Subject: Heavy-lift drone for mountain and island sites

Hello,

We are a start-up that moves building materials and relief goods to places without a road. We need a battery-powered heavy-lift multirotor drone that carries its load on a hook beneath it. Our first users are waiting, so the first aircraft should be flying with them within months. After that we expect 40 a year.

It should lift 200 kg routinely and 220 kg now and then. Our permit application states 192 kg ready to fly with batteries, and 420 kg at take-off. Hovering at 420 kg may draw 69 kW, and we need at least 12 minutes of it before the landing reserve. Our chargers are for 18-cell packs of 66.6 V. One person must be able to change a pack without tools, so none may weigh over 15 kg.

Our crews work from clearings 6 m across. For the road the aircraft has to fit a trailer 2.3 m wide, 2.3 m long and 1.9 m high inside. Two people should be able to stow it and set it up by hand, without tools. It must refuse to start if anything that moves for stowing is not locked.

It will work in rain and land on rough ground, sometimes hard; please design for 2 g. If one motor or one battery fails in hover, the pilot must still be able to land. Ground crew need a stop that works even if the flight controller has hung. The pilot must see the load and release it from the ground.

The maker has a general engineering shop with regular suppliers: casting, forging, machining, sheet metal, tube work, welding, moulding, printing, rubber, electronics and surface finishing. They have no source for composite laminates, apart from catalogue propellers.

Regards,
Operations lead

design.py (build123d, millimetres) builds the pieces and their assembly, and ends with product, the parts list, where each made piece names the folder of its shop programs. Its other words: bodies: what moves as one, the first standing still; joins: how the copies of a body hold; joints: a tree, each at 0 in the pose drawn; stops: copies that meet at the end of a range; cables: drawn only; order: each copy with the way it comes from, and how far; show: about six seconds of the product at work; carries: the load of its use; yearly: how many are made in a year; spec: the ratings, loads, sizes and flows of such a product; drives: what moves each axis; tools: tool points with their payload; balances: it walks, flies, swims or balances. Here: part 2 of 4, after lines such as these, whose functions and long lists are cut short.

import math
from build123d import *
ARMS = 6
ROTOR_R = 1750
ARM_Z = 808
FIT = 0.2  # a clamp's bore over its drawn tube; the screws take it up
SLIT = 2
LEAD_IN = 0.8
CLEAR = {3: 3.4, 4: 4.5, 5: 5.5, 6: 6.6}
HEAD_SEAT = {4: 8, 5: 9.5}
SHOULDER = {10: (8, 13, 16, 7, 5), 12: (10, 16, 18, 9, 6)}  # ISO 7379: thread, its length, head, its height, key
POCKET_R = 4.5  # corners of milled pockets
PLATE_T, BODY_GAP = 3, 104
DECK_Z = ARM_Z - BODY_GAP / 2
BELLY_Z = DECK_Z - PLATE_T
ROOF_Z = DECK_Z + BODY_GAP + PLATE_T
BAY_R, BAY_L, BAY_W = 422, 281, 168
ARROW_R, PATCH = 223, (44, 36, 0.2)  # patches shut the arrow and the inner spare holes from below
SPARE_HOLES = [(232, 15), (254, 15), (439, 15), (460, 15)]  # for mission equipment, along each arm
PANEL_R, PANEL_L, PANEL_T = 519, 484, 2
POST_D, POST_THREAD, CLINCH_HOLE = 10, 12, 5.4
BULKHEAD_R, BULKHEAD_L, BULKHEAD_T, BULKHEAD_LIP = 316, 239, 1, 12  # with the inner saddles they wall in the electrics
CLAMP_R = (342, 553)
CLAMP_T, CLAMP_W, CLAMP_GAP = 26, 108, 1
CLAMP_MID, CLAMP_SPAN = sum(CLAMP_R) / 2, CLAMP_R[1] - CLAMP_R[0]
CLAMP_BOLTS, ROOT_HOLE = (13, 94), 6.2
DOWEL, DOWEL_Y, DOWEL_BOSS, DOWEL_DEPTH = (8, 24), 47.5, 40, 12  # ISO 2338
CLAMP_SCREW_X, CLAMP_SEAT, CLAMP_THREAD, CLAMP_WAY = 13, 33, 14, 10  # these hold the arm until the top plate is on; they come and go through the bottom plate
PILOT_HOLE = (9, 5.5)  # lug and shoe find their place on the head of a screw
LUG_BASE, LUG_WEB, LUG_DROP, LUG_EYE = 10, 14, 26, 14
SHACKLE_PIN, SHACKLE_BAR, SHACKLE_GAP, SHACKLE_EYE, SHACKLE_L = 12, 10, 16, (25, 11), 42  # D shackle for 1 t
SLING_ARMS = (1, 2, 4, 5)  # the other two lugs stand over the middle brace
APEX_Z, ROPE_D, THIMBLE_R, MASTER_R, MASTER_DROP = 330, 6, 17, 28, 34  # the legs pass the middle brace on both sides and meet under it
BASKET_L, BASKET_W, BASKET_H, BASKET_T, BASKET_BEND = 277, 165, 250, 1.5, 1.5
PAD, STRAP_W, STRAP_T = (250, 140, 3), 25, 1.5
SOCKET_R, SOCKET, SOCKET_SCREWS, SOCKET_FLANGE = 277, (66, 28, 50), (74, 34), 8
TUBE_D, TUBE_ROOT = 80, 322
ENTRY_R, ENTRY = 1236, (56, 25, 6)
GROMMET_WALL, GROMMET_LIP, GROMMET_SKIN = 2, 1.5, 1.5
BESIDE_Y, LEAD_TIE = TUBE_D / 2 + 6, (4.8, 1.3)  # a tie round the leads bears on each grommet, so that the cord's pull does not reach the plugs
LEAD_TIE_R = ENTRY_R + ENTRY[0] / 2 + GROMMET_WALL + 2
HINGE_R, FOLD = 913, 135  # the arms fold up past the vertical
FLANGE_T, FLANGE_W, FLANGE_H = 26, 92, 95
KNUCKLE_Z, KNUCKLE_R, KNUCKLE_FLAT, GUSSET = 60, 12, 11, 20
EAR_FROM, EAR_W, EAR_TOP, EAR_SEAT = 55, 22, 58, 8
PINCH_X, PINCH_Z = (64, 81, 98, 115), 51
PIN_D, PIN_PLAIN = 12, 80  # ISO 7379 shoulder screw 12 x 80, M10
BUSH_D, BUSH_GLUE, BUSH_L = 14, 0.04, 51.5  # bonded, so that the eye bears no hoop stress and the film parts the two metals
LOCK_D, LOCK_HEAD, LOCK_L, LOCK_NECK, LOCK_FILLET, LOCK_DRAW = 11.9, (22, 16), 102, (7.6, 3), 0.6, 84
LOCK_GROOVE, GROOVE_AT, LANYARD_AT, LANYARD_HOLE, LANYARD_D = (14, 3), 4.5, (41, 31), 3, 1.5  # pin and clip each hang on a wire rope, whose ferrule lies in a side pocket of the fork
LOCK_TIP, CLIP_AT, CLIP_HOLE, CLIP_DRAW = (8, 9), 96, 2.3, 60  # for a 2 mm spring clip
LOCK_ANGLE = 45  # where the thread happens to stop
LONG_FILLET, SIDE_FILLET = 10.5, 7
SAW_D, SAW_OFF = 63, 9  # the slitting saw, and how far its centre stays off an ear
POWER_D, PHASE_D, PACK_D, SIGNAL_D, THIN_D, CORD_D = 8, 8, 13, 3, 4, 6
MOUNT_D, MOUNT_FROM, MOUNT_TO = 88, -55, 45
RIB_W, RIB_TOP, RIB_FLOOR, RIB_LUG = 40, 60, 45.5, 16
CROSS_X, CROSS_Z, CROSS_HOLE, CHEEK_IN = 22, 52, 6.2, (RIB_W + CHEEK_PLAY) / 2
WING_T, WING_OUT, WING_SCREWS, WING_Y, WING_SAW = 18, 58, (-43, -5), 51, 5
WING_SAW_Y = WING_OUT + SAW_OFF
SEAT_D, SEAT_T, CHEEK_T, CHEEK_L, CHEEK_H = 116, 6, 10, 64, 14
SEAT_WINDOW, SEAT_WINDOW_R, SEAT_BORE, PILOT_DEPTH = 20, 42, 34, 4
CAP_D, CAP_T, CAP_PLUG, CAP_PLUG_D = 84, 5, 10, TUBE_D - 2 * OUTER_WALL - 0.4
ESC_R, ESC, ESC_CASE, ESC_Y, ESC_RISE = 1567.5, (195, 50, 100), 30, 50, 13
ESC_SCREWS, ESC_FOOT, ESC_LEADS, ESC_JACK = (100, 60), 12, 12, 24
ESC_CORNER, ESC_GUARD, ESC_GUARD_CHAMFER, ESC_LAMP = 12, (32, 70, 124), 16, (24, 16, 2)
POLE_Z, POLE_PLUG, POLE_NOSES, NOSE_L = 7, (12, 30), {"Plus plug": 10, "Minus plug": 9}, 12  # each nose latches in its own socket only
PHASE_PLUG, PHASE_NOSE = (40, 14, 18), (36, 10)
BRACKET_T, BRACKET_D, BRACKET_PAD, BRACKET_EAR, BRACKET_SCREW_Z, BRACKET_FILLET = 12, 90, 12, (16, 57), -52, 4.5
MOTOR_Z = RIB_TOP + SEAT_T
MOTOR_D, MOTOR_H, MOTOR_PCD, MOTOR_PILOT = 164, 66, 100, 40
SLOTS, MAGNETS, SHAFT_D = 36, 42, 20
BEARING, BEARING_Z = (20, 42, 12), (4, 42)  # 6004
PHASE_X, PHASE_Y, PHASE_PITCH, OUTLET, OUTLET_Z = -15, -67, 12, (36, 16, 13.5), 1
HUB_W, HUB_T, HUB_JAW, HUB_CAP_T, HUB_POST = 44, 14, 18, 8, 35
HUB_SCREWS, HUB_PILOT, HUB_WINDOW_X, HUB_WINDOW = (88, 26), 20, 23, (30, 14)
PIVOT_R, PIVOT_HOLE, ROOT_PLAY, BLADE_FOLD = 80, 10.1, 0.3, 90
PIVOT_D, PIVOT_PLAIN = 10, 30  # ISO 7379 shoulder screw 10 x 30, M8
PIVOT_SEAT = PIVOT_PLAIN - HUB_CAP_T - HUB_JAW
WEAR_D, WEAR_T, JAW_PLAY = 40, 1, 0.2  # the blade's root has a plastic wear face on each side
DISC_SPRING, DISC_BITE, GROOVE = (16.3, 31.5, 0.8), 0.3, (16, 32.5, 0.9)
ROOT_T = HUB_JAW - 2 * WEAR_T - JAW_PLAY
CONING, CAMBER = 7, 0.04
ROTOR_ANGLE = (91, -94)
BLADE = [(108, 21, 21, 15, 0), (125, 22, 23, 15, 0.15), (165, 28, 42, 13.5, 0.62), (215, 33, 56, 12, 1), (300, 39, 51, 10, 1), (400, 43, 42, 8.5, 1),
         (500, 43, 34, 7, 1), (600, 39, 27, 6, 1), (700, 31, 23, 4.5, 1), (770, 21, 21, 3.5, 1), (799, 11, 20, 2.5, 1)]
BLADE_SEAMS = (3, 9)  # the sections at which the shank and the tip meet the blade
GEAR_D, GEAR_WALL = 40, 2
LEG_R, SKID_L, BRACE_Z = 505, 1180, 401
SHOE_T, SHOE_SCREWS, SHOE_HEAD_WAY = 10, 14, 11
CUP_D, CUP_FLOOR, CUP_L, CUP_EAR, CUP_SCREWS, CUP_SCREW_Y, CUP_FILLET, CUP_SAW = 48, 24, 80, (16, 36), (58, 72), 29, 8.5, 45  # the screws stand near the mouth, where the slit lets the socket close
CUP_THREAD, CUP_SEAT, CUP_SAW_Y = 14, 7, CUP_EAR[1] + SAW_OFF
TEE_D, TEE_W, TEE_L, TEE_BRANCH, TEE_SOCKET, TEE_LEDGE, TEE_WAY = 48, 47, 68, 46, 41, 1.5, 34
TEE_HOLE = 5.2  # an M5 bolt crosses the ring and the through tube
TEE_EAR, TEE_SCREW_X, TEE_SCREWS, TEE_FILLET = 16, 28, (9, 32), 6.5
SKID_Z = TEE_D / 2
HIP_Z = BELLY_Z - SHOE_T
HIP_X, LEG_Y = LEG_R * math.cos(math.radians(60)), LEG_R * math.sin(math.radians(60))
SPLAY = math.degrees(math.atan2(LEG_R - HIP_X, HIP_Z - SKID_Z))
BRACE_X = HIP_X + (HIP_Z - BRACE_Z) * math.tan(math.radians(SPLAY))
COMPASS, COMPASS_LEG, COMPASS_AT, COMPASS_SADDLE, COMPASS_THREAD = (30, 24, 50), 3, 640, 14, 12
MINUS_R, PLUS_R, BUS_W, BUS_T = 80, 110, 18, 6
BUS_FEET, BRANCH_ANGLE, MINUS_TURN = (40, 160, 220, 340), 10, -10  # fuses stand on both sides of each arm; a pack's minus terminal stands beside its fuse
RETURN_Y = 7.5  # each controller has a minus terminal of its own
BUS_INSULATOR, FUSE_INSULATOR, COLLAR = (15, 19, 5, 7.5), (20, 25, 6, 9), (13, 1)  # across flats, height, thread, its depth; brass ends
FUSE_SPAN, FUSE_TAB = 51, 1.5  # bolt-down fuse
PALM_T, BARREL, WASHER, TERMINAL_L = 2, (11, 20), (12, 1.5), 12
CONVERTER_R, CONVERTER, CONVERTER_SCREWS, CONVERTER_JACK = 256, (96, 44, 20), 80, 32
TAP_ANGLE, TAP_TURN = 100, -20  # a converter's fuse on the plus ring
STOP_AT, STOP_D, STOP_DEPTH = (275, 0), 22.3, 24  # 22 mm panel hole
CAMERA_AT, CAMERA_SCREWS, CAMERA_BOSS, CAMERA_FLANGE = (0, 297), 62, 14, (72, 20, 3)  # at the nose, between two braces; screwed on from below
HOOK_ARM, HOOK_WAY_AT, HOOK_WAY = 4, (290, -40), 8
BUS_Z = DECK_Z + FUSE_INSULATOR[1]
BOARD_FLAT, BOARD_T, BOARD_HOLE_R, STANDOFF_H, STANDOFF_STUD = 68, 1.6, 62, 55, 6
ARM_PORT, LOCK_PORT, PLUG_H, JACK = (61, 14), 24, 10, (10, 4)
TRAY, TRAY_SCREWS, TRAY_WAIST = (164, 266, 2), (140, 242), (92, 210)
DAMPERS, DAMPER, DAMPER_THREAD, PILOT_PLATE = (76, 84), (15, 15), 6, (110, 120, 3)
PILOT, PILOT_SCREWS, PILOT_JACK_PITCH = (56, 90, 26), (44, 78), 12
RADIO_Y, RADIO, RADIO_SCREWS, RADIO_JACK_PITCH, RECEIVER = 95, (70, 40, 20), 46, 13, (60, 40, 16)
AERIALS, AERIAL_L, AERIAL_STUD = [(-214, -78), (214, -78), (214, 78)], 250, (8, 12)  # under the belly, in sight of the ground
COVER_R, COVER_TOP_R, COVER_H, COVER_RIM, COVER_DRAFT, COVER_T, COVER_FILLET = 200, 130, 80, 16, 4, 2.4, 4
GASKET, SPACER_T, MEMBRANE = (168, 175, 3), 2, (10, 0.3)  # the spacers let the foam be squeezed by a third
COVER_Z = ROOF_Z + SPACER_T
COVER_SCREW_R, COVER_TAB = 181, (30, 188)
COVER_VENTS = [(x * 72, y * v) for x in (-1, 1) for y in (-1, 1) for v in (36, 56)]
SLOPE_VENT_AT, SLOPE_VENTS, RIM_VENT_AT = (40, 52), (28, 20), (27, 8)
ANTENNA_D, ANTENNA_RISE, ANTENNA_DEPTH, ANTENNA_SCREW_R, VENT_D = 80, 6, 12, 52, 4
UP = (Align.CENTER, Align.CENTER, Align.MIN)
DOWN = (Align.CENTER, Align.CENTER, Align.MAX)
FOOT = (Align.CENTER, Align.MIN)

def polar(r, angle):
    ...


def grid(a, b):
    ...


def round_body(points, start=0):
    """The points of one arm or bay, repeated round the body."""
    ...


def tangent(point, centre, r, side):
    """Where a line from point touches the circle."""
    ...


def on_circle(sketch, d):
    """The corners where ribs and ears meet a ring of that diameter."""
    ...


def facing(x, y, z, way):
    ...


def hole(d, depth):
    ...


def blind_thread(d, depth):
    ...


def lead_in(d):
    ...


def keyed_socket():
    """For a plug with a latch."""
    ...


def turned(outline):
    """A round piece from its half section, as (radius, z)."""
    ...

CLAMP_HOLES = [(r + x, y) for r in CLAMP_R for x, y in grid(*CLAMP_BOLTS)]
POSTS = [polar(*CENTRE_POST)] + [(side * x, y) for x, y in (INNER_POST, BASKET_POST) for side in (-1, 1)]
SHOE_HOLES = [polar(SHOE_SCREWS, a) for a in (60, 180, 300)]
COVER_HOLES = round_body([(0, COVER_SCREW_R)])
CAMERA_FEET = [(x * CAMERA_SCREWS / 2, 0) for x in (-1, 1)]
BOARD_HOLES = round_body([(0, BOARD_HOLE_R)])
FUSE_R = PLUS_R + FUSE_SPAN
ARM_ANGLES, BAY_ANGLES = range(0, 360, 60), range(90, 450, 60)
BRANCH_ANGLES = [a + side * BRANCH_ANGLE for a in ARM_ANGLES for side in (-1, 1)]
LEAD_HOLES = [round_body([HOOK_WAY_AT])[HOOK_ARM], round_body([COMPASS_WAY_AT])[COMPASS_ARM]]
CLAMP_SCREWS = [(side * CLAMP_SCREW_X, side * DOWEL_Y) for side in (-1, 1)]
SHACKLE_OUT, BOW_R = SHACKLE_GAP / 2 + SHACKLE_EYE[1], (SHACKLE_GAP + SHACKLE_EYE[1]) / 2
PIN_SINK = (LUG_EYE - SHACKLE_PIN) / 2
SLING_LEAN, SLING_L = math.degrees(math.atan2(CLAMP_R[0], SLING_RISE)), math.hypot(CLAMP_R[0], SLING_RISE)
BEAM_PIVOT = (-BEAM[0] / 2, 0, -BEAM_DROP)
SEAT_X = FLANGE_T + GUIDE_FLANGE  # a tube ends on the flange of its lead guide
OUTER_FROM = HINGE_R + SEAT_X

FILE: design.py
def make_bush():
    with BuildPart() as bush:
        Cylinder((BUSH_D - BUSH_GLUE) / 2, BUSH_L, align=DOWN)
        chamfer(bush.edges().filter_by(GeomType.CIRCLE), 0.5)
        hole(PIN_D, BUSH_L)
    return bush.part


LOCK_SHANK = PIN_PLAIN - 1
LOCK_THREAD_END = LOCK_TIP[1] - LOCK_L
LOCK_OUTLINE = [(0, -LOCK_L), (LOCK_TIP[0] / 2 - LEAD_IN, -LOCK_L), (LOCK_TIP[0] / 2, LEAD_IN - LOCK_L), (LOCK_TIP[0] / 2, LOCK_THREAD_END), (5, LOCK_THREAD_END + 1),
                (5, -LOCK_SHANK - LOCK_NECK[1]), (LOCK_NECK[0] / 2, -LOCK_SHANK - LOCK_NECK[1]),
                (LOCK_NECK[0] / 2, -LOCK_SHANK), (LOCK_D / 2 - LEAD_IN, -LOCK_SHANK), (LOCK_D / 2, LEAD_IN - LOCK_SHANK), (LOCK_D / 2, 0),
                (LOCK_HEAD[0] / 2 - 1, 0), (LOCK_HEAD[0] / 2, 1), (LOCK_HEAD[0] / 2, LOCK_HEAD[1] - 1), (LOCK_HEAD[0] / 2 - 1, LOCK_HEAD[1]), (0, LOCK_HEAD[1])]


def make_lock_pin():
    """Its M10 thread draws the knurled head tight against the fork, and a clip through the tip keeps it from working out. The lanyard's eye turns in the groove."""
    with BuildPart() as pin:
        with BuildSketch(Plane.XZ) as section:
            Polygon(*LOCK_OUTLINE, align=None)
            fillet(section.vertices().sort_by_distance((LOCK_D / 2, 0))[0], LOCK_FILLET)
            with Locations((LOCK_HEAD[0] / 2, GROOVE_AT)):
                SlotOverall(LOCK_HEAD[0] - LOCK_GROOVE[0], LOCK_GROOVE[1], mode=Mode.SUBTRACT)
        revolve(axis=Axis.Z)
        with Locations(facing(LOCK_TIP[0] / 2, 0, -CLIP_AT, (1, 0, 0))):
            hole(CLIP_HOLE, LOCK_TIP[0])
    return pin.part


def make_safety_clip():
    """The straight leg lies along x through the pin, and the waved leg snaps over it and presses on it."""
    with BuildPart() as clip:
        with BuildLine():
            FilletPolyline((-14, 0), (34, 0), (34, 12), (22, 12), (7, 2), (0, 5.3), (-7, 2), (-14, 7), radius=3)
        with BuildSketch(Plane.YZ.offset(-14)):
            Circle(1)
        sweep()
    return clip.part


# ---------------------------------------------------------------- drives


def mount_section():
    with BuildSketch(Plane.YZ.offset(MOUNT_FROM)) as section:
        Circle(MOUNT_D / 2)
        Rectangle(RIB_W, 2 * RIB_TOP)
        Rectangle(2 * WING_OUT, WING_T)
        fillet(on_circle(section, MOUNT_D), LONG_FILLET)
    return section.sketch


def make_motor_mount():
    """The tube's axis is x and the motors' axis is z."""
    with BuildPart() as mount:
        extrude(mount_section(), amount=MOUNT_TO - MOUNT_FROM)
        with BuildSketch(Plane.XY.offset(RIB_FLOOR)) as notches:
            Rectangle(4 * MOUNT_TO, MOUNT_D)
            with GridLocations(2 * CROSS_X, 0, 2, 1):
                Rectangle(RIB_LUG, MOUNT_D, mode=Mode.SUBTRACT)
        extrude(amount=RIB_TOP, mode=Mode.SUBTRACT)
        extrude(mirror(notches.sketch, Plane.XY, mode=Mode.PRIVATE), amount=RIB_TOP, dir=(0, 0, -1), mode=Mode.SUBTRACT)
        with Locations(facing(MOUNT_FROM, 0, 0, (-1, 0, 0))):
            hole(TUBE_D + FIT, MOUNT_TO - MOUNT_FROM)
            lead_in(TUBE_D + FIT)
        with BuildSketch(), GridLocations(0, 2 * WING_SAW_Y, 1, 2):
            SlotCenterPoint((MOUNT_FROM, 0), (WING_SAW, 0), SAW_D)
        extrude(amount=SLIT / 2, both=True, mode=Mode.SUBTRACT)
        with Locations([(x, side * WING_Y, WING_T) for x in WING_SCREWS for side in (-1, 1)]):
            hole(HEAD_SEAT[5], WING_T / 2 + 1)
            hole(CLEAR[5], WING_T)
            hole(5, 2 * WING_T)
        with Locations((0, 0, RIB_FLOOR)):
            hole(5, 7)
        with Locations([facing(x, -RIB_W / 2, z, (0, -1, 0)) for x, z in grid(2 * CROSS_X, 2 * CROSS_Z)]):
            hole(CROSS_HOLE, RIB_W)
    return mount.part


def make_motor_seat():
    """Straddles the mount's lugs; z = 0 lies on them."""
    with BuildPart() as seat:
        with BuildSketch():
            Circle(SEAT_D / 2)
            Circle(SEAT_BORE / 2, mode=Mode.SUBTRACT)
            with PolarLocations(SEAT_WINDOW_R, 4):
                Circle(SEAT_WINDOW / 2, mode=Mode.SUBTRACT)
            with PolarLocations(MOTOR_PCD / 2, 4, 45):
                Circle(CLEAR[6] / 2, mode=Mode.SUBTRACT)
        extrude(amount=SEAT_T)
        with Locations((0, 0, SEAT_T)):
            hole(MOTOR_PILOT, PILOT_DEPTH)
            lead_in(MOTOR_PILOT)
        with BuildSketch(), GridLocations(0, 2 * CHEEK_IN + CHEEK_T, 1, 2):
            RectangleRounded(CHEEK_L, CHEEK_T, 2)
        extrude(amount=-CHEEK_H)
        with Locations([facing(x, -CHEEK_IN - CHEEK_T, CROSS_Z - RIB_TOP, (0, -1, 0)) for x in (-CROSS_X, CROSS_X)]):
            hole(CROSS_HOLE, CHEEK_T)
            hole(6, 2 * (CHEEK_IN + CHEEK_T))
    return seat.part


CAP_OUTLINE = [(0, CAP_T), (CAP_D / 2 - 1.5, CAP_T), (CAP_D / 2, CAP_T - 1.5), (CAP_D / 2, 0), (CAP_PLUG_D / 2, 0), (CAP_PLUG_D / 2, LEAD_IN - CAP_PLUG),
               (CAP_PLUG_D / 2 - LEAD_IN, -CAP_PLUG), (CAP_PLUG_D / 2 - 2.5, -CAP_PLUG), (CAP_PLUG_D / 2 - 2.5, CAP_T - 2.5), (0, CAP_T - 2.5)]


def make_arm_cap():
    return turned(CAP_OUTLINE)


ESC_HOLES_Z = (ESC_RISE + ESC_SCREWS[1] / 2, ESC_RISE - ESC_SCREWS[1] / 2)


def bracket_outline():
    with BuildSketch() as outline:
        Circle(BRACKET_D / 2)
        with PolarLocations(0, 2), Locations((BRACKET_PAD / 2 - ESC_Y, ESC_RISE)):
            Rectangle(BRACKET_PAD, ESC_SCREWS[1] + BRACKET_T)
        Rectangle(*BRACKET_EAR, align=(Align.CENTER, Align.MAX))
        fillet(on_circle(outline, BRACKET_D), BRACKET_FILLET)
    return outline.sketch


def make_controller_bracket():
    """A ring on the tube, whose axis is x, with a pad for a controller on each side."""
    with BuildPart() as bracket:
        with BuildSketch(Plane.YZ):
            add(bracket_outline())
            Circle((TUBE_D + FIT) / 2, mode=Mode.SUBTRACT)
            Rectangle(SLIT, BRACKET_EAR[1], align=(Align.CENTER, Align.MAX), mode=Mode.SUBTRACT)
        extrude(amount=BRACKET_T / 2, both=True)
        with Locations(facing(BRACKET_T / 2, 0, 0, (1, 0, 0)), facing(-BRACKET_T / 2, 0, 0, (-1, 0, 0))):
            lead_in(TUBE_D + FIT)
        with Locations([facing(0, -side * ESC_Y, side * z, (0, -side, 0)) for side in (-1, 1) for z in ESC_HOLES_Z]):
            hole(4, BRACKET_PAD + 4)
        with Locations(facing(0, -BRACKET_EAR[0] / 2, BRACKET_SCREW_Z, (0, -1, 0))):
            hole(CLEAR[4], BRACKET_EAR[0] / 2)
            hole(4, BRACKET_EAR[0])
    return bracket.part


# Sockets of a controller, z outward. All stand level with the tube's axis, but for the poles, which lie just below and above it
POLES = {name: facing(-ESC[0] / 2, -ESC_LEADS, z - ESC_RISE, (-1, 0, 0)) for name, z in zip(POLE_NOSES, (-POLE_Z, POLE_Z))}
PHASE_SOCKET = Plane((ESC[0] / 2, PHASE_Y + ESC_Y, -ESC_RISE), x_dir=(0, 0, 1), z_dir=(1, 0, 0)).location


def make_controller():
    """Its back is y = 0 and its fins point to -y."""
    length, depth, height = ESC
    guard_x, (guard_l, guard_depth, guard_h), bevel = 2 - ESC_SCREWS[0] / 2, ESC_GUARD, ESC_GUARD_CHAMFER
    with BuildPart() as esc:
        with BuildSketch(Plane.YZ) as fin:
            Rectangle(depth, height, align=(Align.MAX, Align.CENTER))
            chamfer(fin.vertices().group_by(Axis.X)[0], 10)
        with GridLocations(9, 0, 19, 1):
            add(extrude(fin.sketch, amount=1.5, both=True, mode=Mode.PRIVATE))
        with GridLocations(20 * 9, 0, 2, 1):  # shorter fins at the rounded ends
            Box(3, depth - 6, height - 2 * ESC_CORNER, align=(Align.CENTER, Align.MAX, Align.CENTER))
        with BuildSketch(Plane.XZ):
            RectangleRounded(length, height, ESC_CORNER)
        extrude(amount=ESC_CASE)
        with BuildSketch(Plane.YZ.offset(guard_x)) as band:  # guard with a window of the lamp on each bevel
            Rectangle(guard_depth, guard_h, align=(Align.MAX, Align.CENTER))
            chamfer(band.vertices().group_by(Axis.X)[0], bevel)
        extrude(amount=guard_l / 2, both=True)
        with Locations([Plane((guard_x, bevel / 2 - guard_depth, side * (guard_h - bevel) / 2), x_dir=(1, 0, 0), z_dir=(0, -1, side)).location for side in (-1, 1)]):
            Box(*ESC_LAMP, align=DOWN, mode=Mode.SUBTRACT)
        with Locations([facing(x, -guard_depth, z, (0, -1, 0)) for x, z in grid(*ESC_SCREWS)]):
            hole(9, guard_depth - ESC_FOOT)
            hole(CLEAR[4], guard_depth)
        with Locations(facing(-length / 2, -ESC_JACK, -ESC_RISE, (-1, 0, 0))):
            keyed_socket()
        for name, d in POLE_NOSES.items():
            with Locations(POLES[name]):
                hole(d, NOSE_L)
        with Locations(PHASE_SOCKET):
            Box(*PHASE_NOSE, NOSE_L, align=DOWN, mode=Mode.SUBTRACT)
    return esc.part


def make_pole_plug(nose):
    """Slim enough to be drawn through the hinge and the grommet."""
    r, length = POLE_PLUG[0] / 2, POLE_PLUG[1]
    return turned([(0, -NOSE_L), (nose / 2 - LEAD_IN, -NOSE_L), (nose / 2, LEAD_IN - NOSE_L), (nose / 2, 0), (r, 0), (r, length - 6), (POWER_D / 2 + 0.5, length), (0, length)])


def make_phase_plug():
    with BuildPart() as plug:
        Box(*PHASE_PLUG, align=UP)
        fillet(plug.edges().filter_by(Axis.Z), 3)
        Box(*PHASE_NOSE, NOSE_L, align=DOWN)
    return plug.part


MOTOR_HOLES = [polar(MOTOR_PCD / 2, 45 + 90 * k) for k in range(4)]


def make_motor_base():
    """Foot, guard and bearing tube; z = 0 is the foot's face."""
    outer, (low, high) = BEARING[1] / 2, BEARING_Z
    with BuildPart() as base:
        add(turned([(0, -3), (MOTOR_PILOT / 2 - 0.05, -3), (MOTOR_PILOT / 2 - 0.05, 0), (SEAT_D / 2, 0), (SEAT_D / 2, 13), (MOTOR_D / 2 - 2, 14), (MOTOR_D / 2 - 2, 17),
                    (27, 17), (27, high + BEARING[2]), (outer, high + BEARING[2]), (outer, high), (18.5, high), (18.5, low + BEARING[2]), (outer, low + BEARING[2]),
                    (outer, low), (18.5, low), (18.5, 0), (0, 0)]))
        with BuildSketch():
            with PolarLocations(SEAT_WINDOW_R, 4):
                SlotOverall(34, 20, rotation=90)
            with PolarLocations(66, 12, 15):
                SlotOverall(26, 10, rotation=90)
        extrude(amount=17, mode=Mode.SUBTRACT)
        with Locations((PHASE_X, PHASE_Y + 3, OUTLET_Z)):  # outlet of the phase leads
            Box(*OUTLET, align=UP)
        with Locations([facing(x, y, 0, (0, 0, -1)) for x, y in MOTOR_HOLES]):
            hole(6, 13)
    return base.part


def make_motor_stator():
    """Laminated core with a coil on each tooth, on the spokes of its carrier."""
    with BuildPart() as stator:
        with BuildSketch(Plane.XY.offset(24)):
            Circle(56)
            Circle(49, mode=Mode.SUBTRACT)
            with PolarLocations(40, 6):
                Rectangle(22, 6)
            Circle(31)
            Circle(27, mode=Mode.SUBTRACT)
            with PolarLocations(64, SLOTS):
                Rectangle(18, 5)
            with PolarLocations(73, SLOTS):
                Rectangle(2, 10)
        extrude(amount=22)
        with Locations((0, 0, 35)), PolarLocations(64.5, SLOTS):
            Box(14, 9, 32)
    return stator.part


def make_motor_ring():
    """The steel ring of the bell with its magnets."""
    with BuildPart() as ring:
        with BuildSketch(Plane.XY.offset(18)):
            Circle(MOTOR_D / 2)
            Circle(78.5, mode=Mode.SUBTRACT)
        extrude(amount=36)
        with Locations((0, 0, 35)), PolarLocations(76.9, MAGNETS):
            Box(4, 9, 24)
    return ring.part


def make_motor_bell():
    """Crown and shaft; a shoulder and a collar hold it, with the bearings between them."""
    shaft, top = SHAFT_D / 2 - 0.02, BEARING_Z[1] + BEARING[2]
    with BuildPart() as bell:
        add(turned([(0, 1), (13, 1), (13, BEARING_Z[0] - 0.05), (shaft, BEARING_Z[0] - 0.05), (shaft, top + 0.05), (13, top + 0.05), (13, top + 1), (54, top + 1), (76, top + 2),
                    (76, top), (MOTOR_D / 2, top), (MOTOR_D / 2, top + 5), (MOTOR_D / 2 - 4, top + 8), (54, MOTOR_H), (HUB_PILOT / 2 - 0.03, MOTOR_H),
                    (HUB_PILOT / 2 - 0.03, MOTOR_H + 4), (0, MOTOR_H + 4)]))
        with Locations((0, 0, MOTOR_H)), GridLocations(*HUB_SCREWS, 2, 2):
            hole(6, MOTOR_H - top)
    return bell.part


def make_motor_bearing():
    bore, outer, width = BEARING[0] / 2, BEARING[1] / 2, BEARING[2]
    return turned([(bore, 0), (13.5, 0), (13.5, 0.6), (18, 0.6), (18, 0), (outer, 0), (outer, width), (18, width), (18, width - 0.6), (13.5, width - 0.6), (13.5, width), (bore, width)])


def hub_outline():
    with BuildSketch() as hub:
        SlotCenterToCenter(2 * PIVOT_R, HUB_W)
        Circle(HUB_PILOT / 2, mode=Mode.SUBTRACT)
        with GridLocations(2 * HUB_WINDOW_X, 0, 2, 1):
            RectangleRounded(HUB_WINDOW[1], HUB_WINDOW[0], POCKET_R, mode=Mode.SUBTRACT)
    return hub.sketch


POST_END = PIVOT_R - HUB_W / 2 - ROOT_PLAY  # the folded blade stops on this face


def make_hub_base():
    with BuildPart() as hub:
        extrude(hub_outline(), amount=HUB_T)
        with Locations((0, 0, HUB_T)), GridLocations(HUB_POST + POST_END, 0, 2, 1):
            Box(POST_END - HUB_POST, HUB_W, HUB_JAW, align=UP)
        with Locations((0, 0, HUB_T + HUB_JAW)):
            with GridLocations(*HUB_SCREWS, 2, 2):
                hole(CLEAR[6], HUB_T + HUB_JAW)
        with Locations((0, 0, HUB_T)), GridLocations(2 * PIVOT_R, 0, 2, 1):
            hole(PIVOT_D, PIVOT_SEAT)
            hole(SHOULDER[PIVOT_D][0], HUB_T)
        with BuildSketch(Plane.XY.offset(HUB_T)), GridLocations(2 * PIVOT_R, 0, 2, 1):
            Circle(GROOVE[1] / 2)
            Circle(GROOVE[0] / 2, mode=Mode.SUBTRACT)
        extrude(amount=-GROOVE[2], mode=Mode.SUBTRACT)
        with Locations(Rot(180, 0, 0)):
            lead_in(HUB_PILOT)
    return hub.part


def make_hub_cap():
    with BuildPart() as cap:
        extrude(hub_outline(), amount=HUB_CAP_T)
        with Locations((0, 0, HUB_CAP_T)):
            with GridLocations(*HUB_SCREWS, 2, 2):
                hole(CLEAR[6], HUB_CAP_T)
            with GridLocations(2 * PIVOT_R, 0, 2, 1):
                hole(PIVOT_D, HUB_CAP_T)
                lead_in(PIVOT_D)
    return cap.part


def make_disc_spring():
    """Its inner edge stands on z = 0; its rim is drawn a little into the blade that it presses on."""
    inner, outer, t = DISC_SPRING[0] / 2, DISC_SPRING[1] / 2, DISC_SPRING[2]
    top = GROOVE[2] + JAW_PLAY + DISC_BITE
    return turned([(inner, 0), (outer, top - t), (outer, top), (inner, t)])


def blade_section(r, nose, tail, thick, share, hand, pitch):
    """An aerofoil across the blade at radius r, its nose toward -y; near the root it turns into an oval."""
    chord, slope, foil = nose + tail, share * pitch / (2 * math.pi * r), min(share * 1.3, 1)
    rise = CONING * ((r - BLADE[0][0]) / (BLADE[-1][0] - BLADE[0][0])) ** 2
    skins = []
    for side in (1, -1):
        crest = side * thick * 2 / 3 + foil * CAMBER * chord
        poles = [(-nose, 0), (-nose, crest), (tail - 0.55 * foil * chord, crest), (tail, 0)]
        skins.append(Edge.make_bezier(*[(r - PIVOT_R, y, hand * (z - slope * y + rise)) for y, z in poles]))
    return Face(Wire(skins))


def make_blade(hand, pitch):
    """About its pivot. hand 1 pulls toward +z and -1 toward -z: the lower blades are twisted against the upper ones, or the torques would not cancel."""
    with BuildPart() as blade:
        for start, end in zip((0, *BLADE_SEAMS), (*BLADE_SEAMS, len(BLADE))):
            loft([blade_section(*row, hand, pitch) for row in BLADE[start:end + 1]])
        with BuildSketch():
            Circle(HUB_W / 2)
            Rectangle(34, HUB_W, align=(Align.MIN, Align.CENTER))
        extrude(amount=ROOT_T / 2, both=True)
        Cylinder(WEAR_D / 2, ROOT_T + 2 * WEAR_T)
        Cylinder(PIVOT_HOLE / 2, HUB_JAW, mode=Mode.SUBTRACT)
    return blade.part


# ---------------------------------------------------------------- landing gear


def tee_shoulder(angle):
    """Height of a tee's flat top over the through tube's axis."""
    return math.ceil(TEE_D / 2 / math.cos(math.radians(angle)) + TEE_L / 2 * math.tan(math.radians(angle)))


def tee_floor(angle):
    return tee_shoulder(angle) + TEE_LEDGE


UPRIGHT_LEG_L = HIP_Z - SKID_Z - CUP_FLOOR - tee_floor(0)
SPLAYED_LEG_L = math.hypot(HIP_Z - SKID_Z, LEG_R - HIP_X) - CUP_FLOOR - tee_floor(0)

MIDDLE_BRACE_L = 2 * (LEG_R - tee_floor(0))
END_BRACE_L = 2 * (BRACE_X - tee_floor(SPLAY))


# Cross holes: place along the tube, and direction
UPRIGHT_HOLES = [(HIP_Z - BRACE_Z - CUP_FLOOR, 90)]
SPLAYED_HOLES = [(math.hypot(HIP_Z - BRACE_Z, BRACE_X - HIP_X) - CUP_FLOOR, 90), (COMPASS_AT - CUP_FLOOR, 90)]  # any splayed leg can take the compass
SKID_HOLES = [(SKID_L / 2 - LEG_Y, -SPLAY), (SKID_L / 2, 0), (SKID_L / 2 + LEG_Y, -SPLAY)]


def make_gear_tube(length, holes=()):
    with BuildPart() as tube:
        Cylinder(GEAR_D / 2, length, align=UP)
        Cylinder(GEAR_D / 2 - GEAR_WALL, length, align=UP, mode=Mode.SUBTRACT)
        for z, angle in holes:
            with Locations(facing(*polar(GEAR_D / 2, angle), z, (*polar(1, angle), 0))):
                hole(TEE_HOLE, GEAR_D)
    return tube.part


def make_skid_plug():
    inside = GEAR_D / 2 - GEAR_WALL
    ribs = [p for z in (-3, -7, -11) for p in ((inside, z), (inside + 0.5, z), (inside, z - 3))]  # squeezed by the tube
    return turned([(0, 4), (GEAR_D / 2 - 1.5, 4), (GEAR_D / 2, 2.5), (GEAR_D / 2, 0), (inside, 0), *ribs, (inside - 1, -16), (inside - 4, -16), (inside - 4, 0), (0, 0)])


def make_leg_shoe():
    """Nut plate of an outer saddle, so that the gear comes off with the root bolts; it reaches inward over the leg, whose centre is the origin."""
    x = CLAMP_R[1] - LEG_R
    corner = (x - CLAMP_T / 2, CLAMP_W / 2)
    u, v = tangent(corner, (0, 0), CUP_D / 2 + 3, 1)
    with BuildPart() as shoe:
        with BuildSketch() as outline:
            Polygon((u, v), (u, -v), (corner[0], -corner[1]), (x + CLAMP_T / 2, -corner[1]), (x + CLAMP_T / 2, corner[1]), corner, align=None)
            fillet(outline.vertices().group_by(Axis.X)[-1], 3)
            Circle(CUP_D / 2 + 3)
        extrude(amount=SHOE_T)
        with Locations((0, 0, SHOE_T)):
            with Locations(SHOE_HOLES):
                hole(CLEAR[6], SHOE_T)
            with Locations((x, 0)):
                hole(PILOT_HOLE[0], SHOE_T)
                with GridLocations(*CLAMP_BOLTS, 2, 2):
                    hole(6, SHOE_T)
    return shoe.part


def cup_face(angle):
    c, s = polar(1, angle)
    return Plane((0, 0, 0), x_dir=(c, 0, s), z_dir=(s, 0, -c))


def cup_section():
    with BuildSketch(Plane.XY.offset(CUP_L)) as section:
        Circle(CUP_D / 2)
        Rectangle(*CUP_EAR, align=FOOT)
        fillet(on_circle(section, CUP_D), CUP_FILLET)
    return section.sketch


def make_leg_socket(angle):
    """The leg leaves along +z; the foot, through the origin, is cut at the leg's splay."""
    with BuildPart() as cup:
        extrude(cup_section(), amount=-CUP_L - CUP_D / 2)
        split(bisect_by=cup_face(angle), keep=Keep.BOTTOM)
        with Locations((0, 0, CUP_L)):
            hole(GEAR_D + FIT, CUP_L - CUP_FLOOR)
            lead_in(GEAR_D + FIT)
        with Locations(cup_face(angle).location), PolarLocations(SHOE_SCREWS, 3):
            blind_thread(6, CUP_THREAD)
        with BuildSketch(Plane.YZ):
            SlotCenterPoint((CUP_SAW_Y, CUP_L), (CUP_SAW_Y, CUP_SAW), SAW_D)
        extrude(amount=SLIT / 2, both=True, mode=Mode.SUBTRACT)
        with Locations([facing(CUP_EAR[0], CUP_SCREW_Y, z, (1, 0, 0)) for z in CUP_SCREWS]):
            hole(HEAD_SEAT[4], CUP_EAR[0] - CUP_SEAT)
            hole(CLEAR[4], CUP_EAR[0])
            hole(4, 2 * CUP_EAR[0])
    return cup.part


def tee_screws(angle):
    return [(side * TEE_SCREW_X, tee_shoulder(angle) + z) for side in (-1, 1) for z in TEE_SCREWS]


def branch_section():
    with BuildSketch() as branch:
        Circle(TEE_BRANCH / 2)
        Rectangle(TEE_L, TEE_EAR)
        fillet(on_circle(branch, TEE_BRANCH), TEE_FILLET)
    return branch.sketch


def make_tee(angle):
    """The branch leaves along +z; the through tube lies along x, raised by the angle. Four screws draw the slit branch shut, and a cross bolt holds the through tube."""
    c, s = polar(1, angle)
    across, shoulder, top = Plane((0, 0, 0), x_dir=(0, 1, 0), z_dir=(c, 0, s)), tee_shoulder(angle), tee_floor(angle) + TEE_SOCKET
    with BuildPart() as tee:
        with BuildSketch(across):
            Circle(TEE_D / 2)
            Rectangle(TEE_D, TEE_L, align=FOOT)
            Rectangle(TEE_W, 2 * TEE_L, mode=Mode.INTERSECT)
        extrude(amount=TEE_L, both=True)
        with Locations((0, 0, shoulder)):
            Box(TEE_L, 2 * TEE_D, 2 * TEE_L, align=DOWN, mode=Mode.INTERSECT)
        with BuildSketch(Plane.XY.offset(shoulder)):
            add(branch_section())
        extrude(amount=top - shoulder)
        with BuildSketch(across):
            Circle((GEAR_D + FIT) / 2)
        extrude(amount=TEE_L, both=True, mode=Mode.SUBTRACT)
        with Locations((0, 0, top)):
            hole(GEAR_D + FIT, TEE_SOCKET)
            hole(TEE_WAY, top)
            lead_in(GEAR_D + FIT)
        if not angle:
            with Locations([facing(side * TEE_L / 2, 0, 0, (side, 0, 0)) for side in (-1, 1)]):
                lead_in(GEAR_D + FIT)
        with Locations(Rot(0, -angle, 0)):
            Box(3 * TEE_L, SLIT, 2 * TEE_L, align=UP, mode=Mode.SUBTRACT)
        with Locations([facing(x, -TEE_EAR, z, (0, -1, 0)) for x, z in tee_screws(angle)]):
            hole(HEAD_SEAT[4], TEE_EAR - CUP_SEAT)
            hole(CLEAR[4], TEE_EAR)
            hole(4, 2 * TEE_EAR)
        with Locations(facing(0, -TEE_W / 2, 0, (0, -1, 0))):
            hole(TEE_HOLE, TEE_W)
    return tee.part


# ---------------------------------------------------------------- power and avionics

PLUS_TERMINALS = [*BAY_ANGLES, *BRANCH_ANGLES, TAP_ANGLE, TAP_ANGLE + 180]
RETURN_X = math.sqrt(MINUS_R ** 2 - RETURN_Y ** 2)
PACK_RETURNS = [a + MINUS_TURN for a in BAY_ANGLES]
MINUS_TERMINALS = [a + side * math.degrees(math.atan2(RETURN_Y, RETURN_X)) for a in ARM_ANGLES for side in (-1, 1)] + PACK_RETURNS


def make_busbar(r, terminals):
    """Tinned, and coated but for its terminals."""
    with BuildPart() as bar:
        with BuildSketch():
            Circle(r + BUS_W / 2)
            Circle(r - BUS_W / 2, mode=Mode.SUBTRACT)
            with Locations([polar(r, a) for a in terminals]):
                Circle(3, mode=Mode.SUBTRACT)
            with Locations([polar(r, a) for a in BUS_FEET]):
                Circle(CLEAR[5] / 2, mode=Mode.SUBTRACT)
        extrude(amount=BUS_T)
    return bar.part


def make_insulator(flats, height, thread, depth):
    """Its brass ends stand proud, so that a terminal is clamped metal on metal."""
    with BuildPart() as insulator:
        with BuildSketch(Plane.XY.offset(COLLAR[1])):
            RegularPolygon(flats / 2, 6, major_radius=False)
        extrude(amount=height - 2 * COLLAR[1])
        Cylinder(COLLAR[0] / 2, height, align=UP)
        with Locations(Pos(0, 0, height), Rot(180, 0, 0)):
            hole(thread, depth)
    return insulator.part


def insulator_threads(flats, height, thread, depth):
    return tapped(thread, ORIGIN, 0, depth) + tapped(thread, ORIGIN, height, height - depth)


def make_cable_lug(palm, barrel):
    """The palm lies on z = 0; the sleeved barrel rises at 45 degrees toward +x."""
    with BuildPart() as lug:
        with BuildSketch():
            RectangleRounded(22, palm, 4)
            Circle(3.2, mode=Mode.SUBTRACT)
        extrude(amount=PALM_T)
        with BuildSketch(Plane((BARREL[0], 0, 5), x_dir=(0, 1, 0), z_dir=(1, 0, 1))):
            SlotOverall(barrel, 11)
        extrude(amount=BARREL[1])
        with Locations((BARREL[0] - 1, 0, 0)):
            Box(5, palm - 4, 6, align=UP)
    return lug.part


def make_fuse():
    with BuildPart() as fuse:
        with BuildSketch():
            RectangleRounded(FUSE_SPAN + 17, 16, 3)
            with GridLocations(FUSE_SPAN, 0, 2, 1):
                Circle(3.3, mode=Mode.SUBTRACT)
        extrude(amount=FUSE_TAB)
        Box(26, 19, 10, align=UP)
    return fuse.part


def finned_case(size, holes, d, fins, jacks):
    """A potted unit with tapped holes in its underside, z = 0; jacks: place and direction of its sockets."""
    with BuildPart() as case:
        Box(*size, align=UP)
        fillet(case.edges().filter_by(Axis.Z), 1.5)
        with Locations((0, 0, size[2])), GridLocations(size[0] / (fins + 2), 0, fins, 1):
            Box(3, size[1], 3, align=DOWN, mode=Mode.SUBTRACT)
        with Locations([facing(x, y, 0, (0, 0, -1)) for x, y in holes]):
            hole(d, 3 * d)
        with Locations([facing(*at, direction) for at, direction in jacks.values()]):
            keyed_socket()
    return case.part


def on_end(size, side, y):
    return (side * size[0] / 2, y, size[2] / 2), (side, 0, 0)


def on_flank(size, side, x):
    return (x, side * size[1] / 2, size[2] / 2), (0, side, 0)


CONVERTER_FEET = [(x * CONVERTER_SCREWS / 2, 0) for x in (-1, 1)]
RADIO_FEET = [(x * RADIO_SCREWS / 2, 0) for x in (-1, 1)]
RADIO_HOLES = [(x, side * RADIO_Y) for side in (-1, 1) for x, _ in RADIO_FEET]
CONVERTER_JACKS = {"in": on_flank(CONVERTER, -1, -CONVERTER_JACK), "out": on_flank(CONVERTER, -1, CONVERTER_JACK)}
PILOT_JACKS = {name: on_end(PILOT, side, k * PILOT_JACK_PITCH) for name, side, k in (
    ("arm 1", 1, 0), ("arm 2", 1, 2), ("arm 3", -1, 2), ("arm 4", -1, 0), ("arm 5", -1, -2), ("arm 6", 1, -2), ("pilot A", -1, 1), ("pilot B", 1, -1), ("pilot aux", -1, -1),
    ("pack data", 1, 1), ("monitor", -1, -3), ("compass", -1, 3), ("stop status", 1, 3))}
PILOT_JACKS |= {"link": on_flank(PILOT, -1, 0), "antenna": on_flank(PILOT, 1, 0)}
RADIO_JACKS = {name: on_end(RADIO, side, k * RADIO_JACK_PITCH) for name, side, k in (("power", -1, 1), ("left aerial", -1, 0), ("video", 1, 1), ("right aerial", 1, 0), ("data", 1, -1))}
RECEIVER_JACKS = {name: on_end(RECEIVER, side, k * RADIO_JACK_PITCH) for name, side, k in (
    ("receiver", 1, -1), ("receiver A", -1, 0), ("receiver B", -1, -1), ("aerial", 1, 0), ("status", 1, 1))}
COMPASS_JACK = (0, -GEAR_D / 2 - JACK[0], -COMPASS[2] / 2), (0, 0, -1)


def make_camera():
    """Looks along +z from its foot; the sealed boss with its socket reaches through the plate."""
    with BuildPart() as camera:
        Box(52, 36, 30, align=UP)
        fillet(camera.edges().filter_by(Axis.Z), 6)
        Cylinder(11, 44, align=UP)
        Cylinder(CAMERA_BOSS / 2, PLATE_T, align=DOWN)
        with Locations((0, 0, 44)):
            hole(16, 2)
        with BuildSketch():
            RectangleRounded(*CAMERA_FLANGE[:2], 5)
            with Locations(CAMERA_FEET):
                Circle(CLEAR[3] / 2, mode=Mode.SUBTRACT)
        extrude(amount=CAMERA_FLANGE[2])
        with Locations(facing(0, 0, -PLATE_T, (0, 0, -1))):
            keyed_socket()
    return camera.part


def make_compass():
    """Its saddle lies on a leg, whose axis is z; the bolt through the leg clocks it."""
    with BuildPart() as compass:
        with Locations((0, -COMPASS_SADDLE, 0)):
            Box(*COMPASS, align=(Align.CENTER, Align.MAX, Align.CENTER))
        fillet(compass.edges().filter_by(Axis.Y), 4)
        Cylinder(GEAR_D / 2, COMPASS[2], mode=Mode.SUBTRACT)
        with Locations(facing(0, 0, 0, (0, 1, 0))):
            hole(5, GEAR_D / 2 + COMPASS_THREAD)
        with Locations(facing(*COMPASS_JACK[0], COMPASS_JACK[1])):
            keyed_socket()
    return compass.part


def make_aerial():
    """The panel's face is z = 0; the lead screws onto the stud."""
    r, stud = AERIAL_STUD[0] / 2, AERIAL_STUD[1]
    return turned([(0, -stud), (r, -stud), (r, 0), (8, 0), (8, 20), (4.5, 30), (3, AERIAL_L - 2), (2, AERIAL_L), (0, AERIAL_L)])


def make_lead_grommet():
    r, lip = HOOK_WAY / 2, GROMMET_LIP
    return turned([(THIN_D / 2, -lip), (r + lip, -lip), (r + lip, 0), (r, 0), (r, PLATE_T), (r + lip, PLATE_T), (r + lip, PLATE_T + lip), (THIN_D / 2, PLATE_T + lip)])


def make_stop_button():
    """The panel's face is z = 0. A collar keeps slings and branches off the mushroom."""
    return turned([(0, -STOP_DEPTH), (11, -STOP_DEPTH), (11, 0), (25, 0), (25, 28), (23, 28), (23, 6), (9, 6), (9, 14), (20, 14), (20, 20), (14, 25), (0, 26)])


def make_stop_nut():
    with BuildPart() as nut:
        with BuildSketch():
            RegularPolygon(13.5, 6, major_radius=False)
            Circle(11, mode=Mode.SUBTRACT)
        extrude(amount=4)
    return nut.part


def make_signal_board():
    with BuildPart() as board:
        with BuildSketch():
            RegularPolygon(BOARD_FLAT, ARMS, major_radius=False, rotation=30)
            with Locations(BOARD_HOLES):
                Circle(1.6, mode=Mode.SUBTRACT)
        extrude(amount=BOARD_T)
    return board.part


def make_standoff():
    with BuildPart() as standoff:
        with BuildSketch():
            RegularPolygon(2.75, 6, major_radius=False)
        extrude(amount=STANDOFF_H)
        Cylinder(1.5, STANDOFF_STUD, align=DOWN)
        with Locations((0, 0, STANDOFF_H)):
            hole(3, 9)
    return standoff.part


def make_damper():
    with BuildPart() as damper:
        Cylinder(DAMPER[0] / 2, DAMPER[1], align=UP)
        Cylinder(2, DAMPER_THREAD, align=DOWN)
        with Locations((0, 0, DAMPER[1])):
            hole(4, DAMPER_THREAD)
    return damper.part


def make_tray():
    """Bridges the hatch; the leads come up beside its waist."""
    with BuildPart() as tray:
        with BuildSketch():
            RectangleRounded(*TRAY[:2], 10)
            with GridLocations(TRAY_WAIST[0] + TRAY[0], 0, 2, 1):
                RectangleRounded(TRAY[0], TRAY_WAIST[1], 8, mode=Mode.SUBTRACT)
            for places, d in ((grid(*TRAY_SCREWS), CLEAR[4]), (grid(*DAMPERS), CLINCH_HOLE), (RADIO_HOLES, CLEAR[3])):
                with Locations(places):
                    Circle(d / 2, mode=Mode.SUBTRACT)
        extrude(amount=TRAY[2])
    return tray.part


def make_pilot_plate():
    """Of steel, and wider than its mounts: its mass and inertia tune them below the rotors' speed."""
    with BuildPart() as plate:
        with BuildSketch():
            RectangleRounded(*PILOT_PLATE[:2], 8)
            with GridLocations(*DAMPERS, 2, 2):
                Circle(CLEAR[4] / 2, mode=Mode.SUBTRACT)
            with GridLocations(*PILOT_SCREWS, 2, 2):
                Circle(CLEAR[3] / 2, mode=Mode.SUBTRACT)
        extrude(amount=PILOT_PLATE[2])
    return plate.part


COVER_FLAT, COVER_TOP = (r * math.cos(math.radians(30)) for r in (COVER_R, COVER_TOP_R))
COVER_KNEE = COVER_FLAT - COVER_RIM * math.tan(math.radians(COVER_DRAFT))
COVER_SLOPE = math.degrees(math.atan2(COVER_H - COVER_RIM, COVER_KNEE - COVER_TOP))
# Places on the cover's outside, z outward
ON_SLOPES = [Rot(0, 0, side * 60) * Pos(0, -COVER_KNEE, COVER_RIM) * Rot(COVER_SLOPE, 0, 0) * Pos(side * SLOPE_VENT_AT[0], SLOPE_VENT_AT[1]) for side in (-1, 1)]
ON_RIM = [Rot(0, 0, a) * Pos(0, -COVER_FLAT) * Rot(90 - COVER_DRAFT, 0, 0) * Pos(side * RIM_VENT_AT[0], RIM_VENT_AT[1]) for a in ARM_ANGLES for side in (-1, 1)]
SIDE_VENTS = [at * Pos(x, y) for at in ON_SLOPES for x, y in grid(*SLOPE_VENTS)] + ON_RIM
ANTENNA_FEET = [polar(ANTENNA_SCREW_R, a) for a in (0, 90, 180, 270)]


def cover_body(inset):
    """The cover's outside as a solid, or its inside when inset by the wall."""
    foot, rim, top = COVER_FLAT, COVER_KNEE, COVER_TOP
    with BuildSketch() as section:
        Polygon((-foot, 0), (-foot, -20), (foot, -20), (foot, 0), (rim, COVER_RIM), (top, COVER_H), (-top, COVER_H), (-rim, COVER_RIM), align=None)
        if inset:
            offset(amount=-inset, kind=Kind.INTERSECTION)
    with BuildPart() as body:
        for k in range(3):
            across = Plane((0, 0, 0), x_dir=(*polar(1, 30 + 60 * k), 0), z_dir=(*polar(1, 60 * k - 60), 0))
            extrude(across * section.sketch, amount=2 * COVER_R, both=True, mode=Mode.INTERSECT if k else Mode.ADD)
        split(bisect_by=Plane.XY)
        fillet([e for e in body.edges() if e.center().Z > 1], COVER_FILLET + COVER_T - inset)
    return body.part


def cover_brim():
    """The sheet is trimmed just outside the wall, with a tab for a screw on each side."""
    flat, reach = COVER_FLAT + 1.5, COVER_TAB[1] - COVER_SCREW_R
    tabs = [Pos(x, y) * Rot(0, 0, a) for (x, y), a in zip(COVER_HOLES, ARM_ANGLES)]
    with BuildSketch() as brim:
        RegularPolygon(flat, 6, major_radius=False)
        fillet(brim.vertices(), COVER_FILLET + COVER_T + 1.5)
        with Locations(tabs), Locations((0, reach)):
            RectangleRounded(COVER_TAB[0], COVER_TAB[0], 8, align=(Align.CENTER, Align.MAX))
        roots = [(tab * Pos(side * COVER_TAB[0] / 2, flat - COVER_SCREW_R)).position for tab in tabs for side in (-1, 1)]
        fillet([brim.vertices().sort_by_distance(root)[0] for root in roots], 3.5)
    return brim.sketch


def make_cover():
    with BuildPart() as cover:
        add(cover_body(0))
        extrude(cover_brim(), amount=COVER_T)
        add(cover_body(COVER_T), mode=Mode.SUBTRACT)
        with Locations((0, 0, COVER_H)):
            hole(ANTENNA_D + 1, 2 * COVER_T)
            with Locations(ANTENNA_FEET):
                hole(CLEAR[3], 2 * COVER_T)
            with Locations(COVER_VENTS):
                hole(VENT_D, 2 * COVER_T)
        with Locations(SIDE_VENTS):
            hole(VENT_D, 2 * COVER_T)
        with Locations((0, 0, COVER_T)), Locations(COVER_HOLES):
            hole(CLEAR[4], COVER_T)
    return cover.part


def make_cover_gasket():
    """At its free thickness."""
    with BuildPart() as gasket:
        with BuildSketch() as band:
            RegularPolygon(GASKET[1], 6, major_radius=False)
            RegularPolygon(GASKET[0], 6, major_radius=False, mode=Mode.SUBTRACT)
            fillet(band.vertices(), 6)
        extrude(amount=GASKET[2])
    return gasket.part


def make_antenna():
    """z = 0 is the cover's inner face."""
    r, top = ANTENNA_D / 2, COVER_T + ANTENNA_RISE
    with BuildPart() as antenna:
        add(turned([(0, -ANTENNA_DEPTH), (r, -ANTENNA_DEPTH), (r, -6), (ANTENNA_SCREW_R + 5, -6), (ANTENNA_SCREW_R + 5, 0), (r, 0), (r, top), (r - 4, top), (r - 4, top - 3), (r - 7, top - 3), (r - 12, top), (0, top)]))
        with Locations(ANTENNA_FEET):
            hole(3, 6)
        with Locations(facing(0, 0, -ANTENNA_DEPTH, (0, 0, -1))):
            keyed_socket()
    return antenna.part


# ---------------------------------------------------------------- standard parts


def cap_screw(d, length):
    """ISO 4762."""
    head, key = {3: (5.5, 2.5), 4: (7, 3), 5: (8.5, 4), 6: (10, 5), 10: (16, 8)}[d]
    with BuildPart() as screw:
        Cylinder(head / 2, d, align=UP)
        with BuildSketch(Plane.XY.offset(d)):
            RegularPolygon(key / 2, 6, major_radius=False)
        extrude(amount=-0.55 * d, mode=Mode.SUBTRACT)
        Cylinder(d / 2, length, align=DOWN)
    return screw.part


def button_screw(d, length):
    """ISO 7380."""
    head, height, key = {3: (5.7, 1.65, 2), 4: (7.6, 2.2, 2.5), 5: (9.5, 2.75, 3), 6: (10.5, 3.3, 4)}[d]
    with BuildPart() as screw:
        add(turned([(0, -length), (d / 2, -length), (d / 2, 0), (head / 2, 0), (head / 2, 0.25 * height), (0.65 * key, height), (0, height)]))
        with BuildSketch(Plane.XY.offset(height)):
            RegularPolygon(key / 2, 6, major_radius=False)
        extrude(amount=-0.6 * height, mode=Mode.SUBTRACT)
    return screw.part


def make_clinch_nut():
    return turned([(2, -0.9), (CLINCH_HOLE / 2, -0.9), (CLINCH_HOLE / 2, 0), (3.95, 0), (3.95, 2), (2, 2)])


def make_terminal_screw():
    """M6 x 12 with a captive conical washer, whose underside is z = 0."""
    with BuildPart() as screw:
        Cylinder(WASHER[0] / 2, WASHER[1], align=UP)
        with Locations((0, 0, WASHER[1])):
            add(button_screw(6, TERMINAL_L))
    return screw.part


def set_screw(d, length):
    """ISO 4026."""
    with BuildPart() as screw:
        Cylinder(d / 2, length, align=DOWN)
        chamfer(screw.edges().sort_by(Axis.Z)[0], d / 10)
        with BuildSketch():
            RegularPolygon(d / 4, 6, major_radius=False)
        extrude(amount=-0.6 * d, mode=Mode.SUBTRACT)
    return screw.part


def hex_nut(d, flats, height, collar=0):
    """ISO 4035, or with its collar ISO 7040."""
    with BuildPart() as nut:
        with BuildSketch():
            RegularPolygon(flats / 2, 6, major_radius=False)
        extrude(amount=height)
        Cylinder(flats / 2 - 0.25, height + collar, align=UP)
        Cylinder(d / 2, height + collar, align=UP, mode=Mode.SUBTRACT)
    return nut.part


def shoulder_screw(d, plain):
    """ISO 7379."""
    thread, length, head, height, key = SHOULDER[d]
    with BuildPart() as screw:
        Cylinder(head / 2, height, align=UP)
        chamfer(screw.edges().sort_by(Axis.Z)[-1], 0.8)
        with BuildSketch(Plane.XY.offset(height)):
            RegularPolygon(key / 2, 6, major_radius=False)
        extrude(amount=-0.55 * height, mode=Mode.SUBTRACT)
        Cylinder(d / 2 - 0.02, plain, align=DOWN)
        Cylinder(thread / 2, plain + length, align=DOWN)
    return screw.part


def plain_ring(bore, outside, height):
    """A spacer; with no bore, a disc."""
    return turned([(bore / 2, 0), (outside / 2, 0), (outside / 2, height), (bore / 2, height)])


# ---------------------------------------------------------------- where everything stands


def each(places, *inner):
    """Every inner place at every outer one."""
    return [a * b for a in places for b in inner]


def spots(points, z=0, turn=Location()):
    return [Pos(x, y, z) * turn for x, y in points]


HERE, OVER = Location(), Rot(180, 0, 0)
TO_X, TO_MINUS_X, TO_Y, TO_MINUS_Y = Rot(0, 90, 0), Rot(0, -90, 0), Rot(-90, 0, 0), Rot(90, 0, 0)
SPOKES = [Rot(0, 0, k * 360 / ARMS) for k in range(ARMS)]  # an arm lies along x, a bay along y
AXES = each(SPOKES, Pos(0, 0, ARM_Z))
CLAMPS = each(AXES, Pos(CLAMP_MID, 0, 0))
FORKS = each(AXES, Pos(HINGE_R, 0, 0) * Rot(0, 0, 180))
TONGUES = each(AXES, Pos(HINGE_R, 0, 0))
LOCKS = each(FORKS, Pos(0, -FLANGE_W / 2, -KNUCKLE_Z) * TO_MINUS_Y * Rot(0, 0, LOCK_ANGLE))
MOUNTS = each(AXES, Pos(ROTOR_R, 0, 0))
DRIVES = each(MOUNTS, HERE, OVER)  # upper, lower
SEATS = each(DRIVES, Pos(0, 0, RIB_TOP))
MOTORS = each(DRIVES, Pos(0, 0, MOTOR_Z))
ROTORS = [at * Rot(0, 0, ROTOR_ANGLE[k % 2]) for k, at in enumerate(MOTORS)]
HUBS = each(ROTORS, Pos(0, 0, MOTOR_H))
PIVOTS = each(HUBS, *[Rot(0, 0, a) * Pos(PIVOT_R, 0, HUB_T + (HUB_JAW + JAW_PLAY) / 2) for a in (0, 180)])
BRACKETS = each(AXES, *[Pos(ESC_R + side * ESC_SCREWS[0] / 2, 0, 0) for side in (-1, 1)])
CONTROLLERS = each(AXES, *[side * Pos(ESC_R, -ESC_Y, ESC_RISE) for side in (HERE, OVER)])
BAYS = each(SPOKES, Pos(0, BAY_R, ROOF_Z))
PACKS = each(BAYS, Pos(0, 0, BASKET_T + PAD[2] - BASKET_H))
SOCKETS = each(SPOKES, Pos(0, SOCKET_R, ROOF_Z - PLATE_T))
SIDES = [HERE, Rot(0, 0, 180)]
SPLAYED = [side * Pos(HIP_X, y * (1 if side is HERE else -1), HIP_Z) * Rot(0, -SPLAY, 0) * OVER for y in (-LEG_Y, LEG_Y) for side in SIDES]
UPRIGHT = each(SIDES, Pos(LEG_R, 0, HIP_Z) * Rot(0, 180, 0))
FEET = each(SPLAYED, Pos(0, 0, CUP_FLOOR + SPLAYED_LEG_L + tee_floor(0)) * OVER * Rot(0, 0, 90)) + each(UPRIGHT, Pos(0, 0, HIP_Z - SKID_Z) * OVER * Rot(0, 0, 90))
MIDDLE_TEES = each(SIDES, Pos(LEG_R, 0, BRACE_Z) * TO_MINUS_X)
END_TEES = [Pos(0, y, 0) * side * Pos(BRACE_X, 0, BRACE_Z) * TO_MINUS_X for y in (-LEG_Y, LEG_Y) for side in SIDES]
TEES = FEET + MIDDLE_TEES + END_TEES
SLINGS = each([SPOKES[k] for k in SLING_ARMS], Pos(CLAMP_R[0], 0, BELLY_Z - LUG_DROP) * Rot(0, SLING_LEAN, 0) * Pos(0, 0, -PIN_SINK))
HOOK_PIN_Z = APEX_Z - MASTER_DROP - MASTER_R + SHACKLE_BAR - SHACKLE_L
SHACKLES = SLINGS + [Pos(0, 0, HOOK_PIN_Z) * OVER]
HOOK_AT = Pos(0, 0, HOOK_PIN_Z - PIN_SINK)
PACK_WAYS, BRANCHES = ([Rot(0, 0, a) for a in angles] for angles in (BAY_ANGLES, BRANCH_ANGLES))
FUSE_AT, FUSE_IN, FUSE_OUT = Pos(PLUS_R + FUSE_SPAN / 2, 0, BUS_Z), Pos(PLUS_R, 0, BUS_Z + FUSE_TAB), Pos(FUSE_R, 0, BUS_Z + FUSE_TAB)
PACK_LUGS, BRANCH_LUGS = each(PACK_WAYS, FUSE_OUT), each(BRANCHES, FUSE_OUT)
PACK_MINUS_LUGS = [Rot(0, 0, a) * Pos(MINUS_R, 0, BUS_Z) for a in PACK_RETURNS]
BRANCH_MINUS_LUGS = each(SPOKES, *spots([(RETURN_X, -RETURN_Y), (RETURN_X, RETURN_Y)], BUS_Z))
COMPASS_PLACE = SPLAYED[COMPASS_LEG] * Pos(0, 0, COMPASS_AT)
TAPS = each(SIDES, Rot(0, 0, TAP_ANGLE) * Pos(PLUS_R, 0, BUS_Z) * Rot(0, 0, TAP_TURN))
CONVERTERS = each(SIDES, Pos(0, CONVERTER_R, DECK_Z))
TRAY_TOP = ROOF_Z + TRAY[2]
PILOT_Z = TRAY_TOP + DAMPER[1] + PILOT_PLATE[2]
COVER_AT, ANTENNA_Z = Pos(0, 0, COVER_Z), COVER_Z + COVER_H - COVER_T
INSIDE_COVER = Pos(0, 0, -COVER_T) * OVER

PLACES = {
    "Bottom plate": [Pos(0, 0, BELLY_Z)],
    "Top plate": [Pos(0, 0, ROOF_Z - PLATE_T)],
    "Side panel": each(SPOKES, Pos(0, PANEL_R + PANEL_T / 2, ARM_Z) * TO_MINUS_Y),
    "Post": each(SPOKES, *spots(POSTS, DECK_Z)),
    "Post foot screw": each(SPOKES, *spots(POSTS, BELLY_Z, OVER)),
    "Post head screw": each(SPOKES, *spots(POSTS[:3], ROOF_Z)),
    "Bulkhead": each(SPOKES, Pos(0, BULKHEAD_R, ARM_Z) * TO_Y),
    "Patch": spots(round_body([tuple(sum(v) / 2 for v in zip(*SPARE_HOLES[:2]))]) + [(0, ARROW_R)], ROOF_Z - PLATE_T, OVER) + each([COVER_AT * at for at in ON_SLOPES], INSIDE_COVER),
    "Root clamp": each(CLAMPS, OVER, HERE),
    "Root dowel": each(CLAMPS, *spots([(0, -DOWEL_Y), (0, DOWEL_Y)], -DOWEL[1] / 2)),
    "Root bolt": each(SPOKES, *spots(CLAMP_HOLES, ROOF_Z)),
    "Root locator": each(SPOKES, Pos(CLAMP_R[0], 0, BELLY_Z) * OVER),
    "Saddle foot screw": each(SPOKES, Pos(CLAMP_R[1], 0, BELLY_Z) * OVER),
    "Saddle head screw": each(SPOKES, *spots([(r, 0) for r in CLAMP_R], ROOF_Z)),
    "Clamp screw": each(each(CLAMPS, OVER), *spots(CLAMP_SCREWS, CLAMP_SEAT)),
    "Load lug": each(SPOKES, Pos(CLAMP_R[0], 0, BELLY_Z) * OVER),
    "Shackle": SHACKLES,
    "Shackle pin": each(SHACKLES, Pos(0, -SHACKLE_OUT, 0) * TO_MINUS_Y),
    "Bridle": [Pos(0, 0, APEX_Z)],
    "Hook case": [HOOK_AT],
    "Hook beam": [HOOK_AT * Pos(*BEAM_PIVOT)],
    "Lead grommet": spots(LEAD_HOLES, BELLY_Z),
    "Basket end": each(BAYS, *SIDES),
    "Basket wall": each(BAYS, *[side * Pos(0, BASKET_W / 2, -BASKET_H / 2) * TO_MINUS_Y for side in SIDES]),
    "Basket screw": each(SPOKES, *spots(POSTS[3:], ROOF_Z + BASKET_T)),
    "Pack pad": each(PACKS, Pos(0, 0, -PAD[2])),
    "Battery pack": PACKS,
    "Pack strap": PACKS,
    "Pack socket": SOCKETS,
    "Socket screw": each(SOCKETS, *spots(grid(*SOCKET_SCREWS), PLATE_T)),
    "Pack plug": each(SOCKETS, Pos(0, 0, PLATE_T)),
    "Inner tube": each(AXES, Pos(TUBE_ROOT, 0, 0)),
    "Outer tube": each(AXES, Pos(OUTER_FROM, 0, 0)),
    "Inner insert": each(FORKS, Pos(SEAT_X, 0, 0) * TO_X),
    "Outer insert": each(TONGUES, Pos(SEAT_X, 0, 0) * TO_X),
    "Bung": each(AXES, Pos(TUBE_ROOT, 0, 0) * Plane.YZ.location),

    "Lead tie": each(AXES, *[side * Pos(LEAD_TIE_R, -BESIDE_Y, 0) for side in (HERE, OVER)]),
    "Lead guide": each(TONGUES, *SIDES[::-1]),
    "Cable grommet": each(AXES, *[Pos(ENTRY_R, 0, 0) * side for side in (HERE, OVER)]),
    "Hinge fork": FORKS,
    "Hinge tongue": TONGUES,
    "Sleeve screw": each(TONGUES, *[side * Pos(x, -EAR_SEAT, PINCH_Z) * TO_MINUS_Y for side in SIDES[::-1] for x in PINCH_X]),
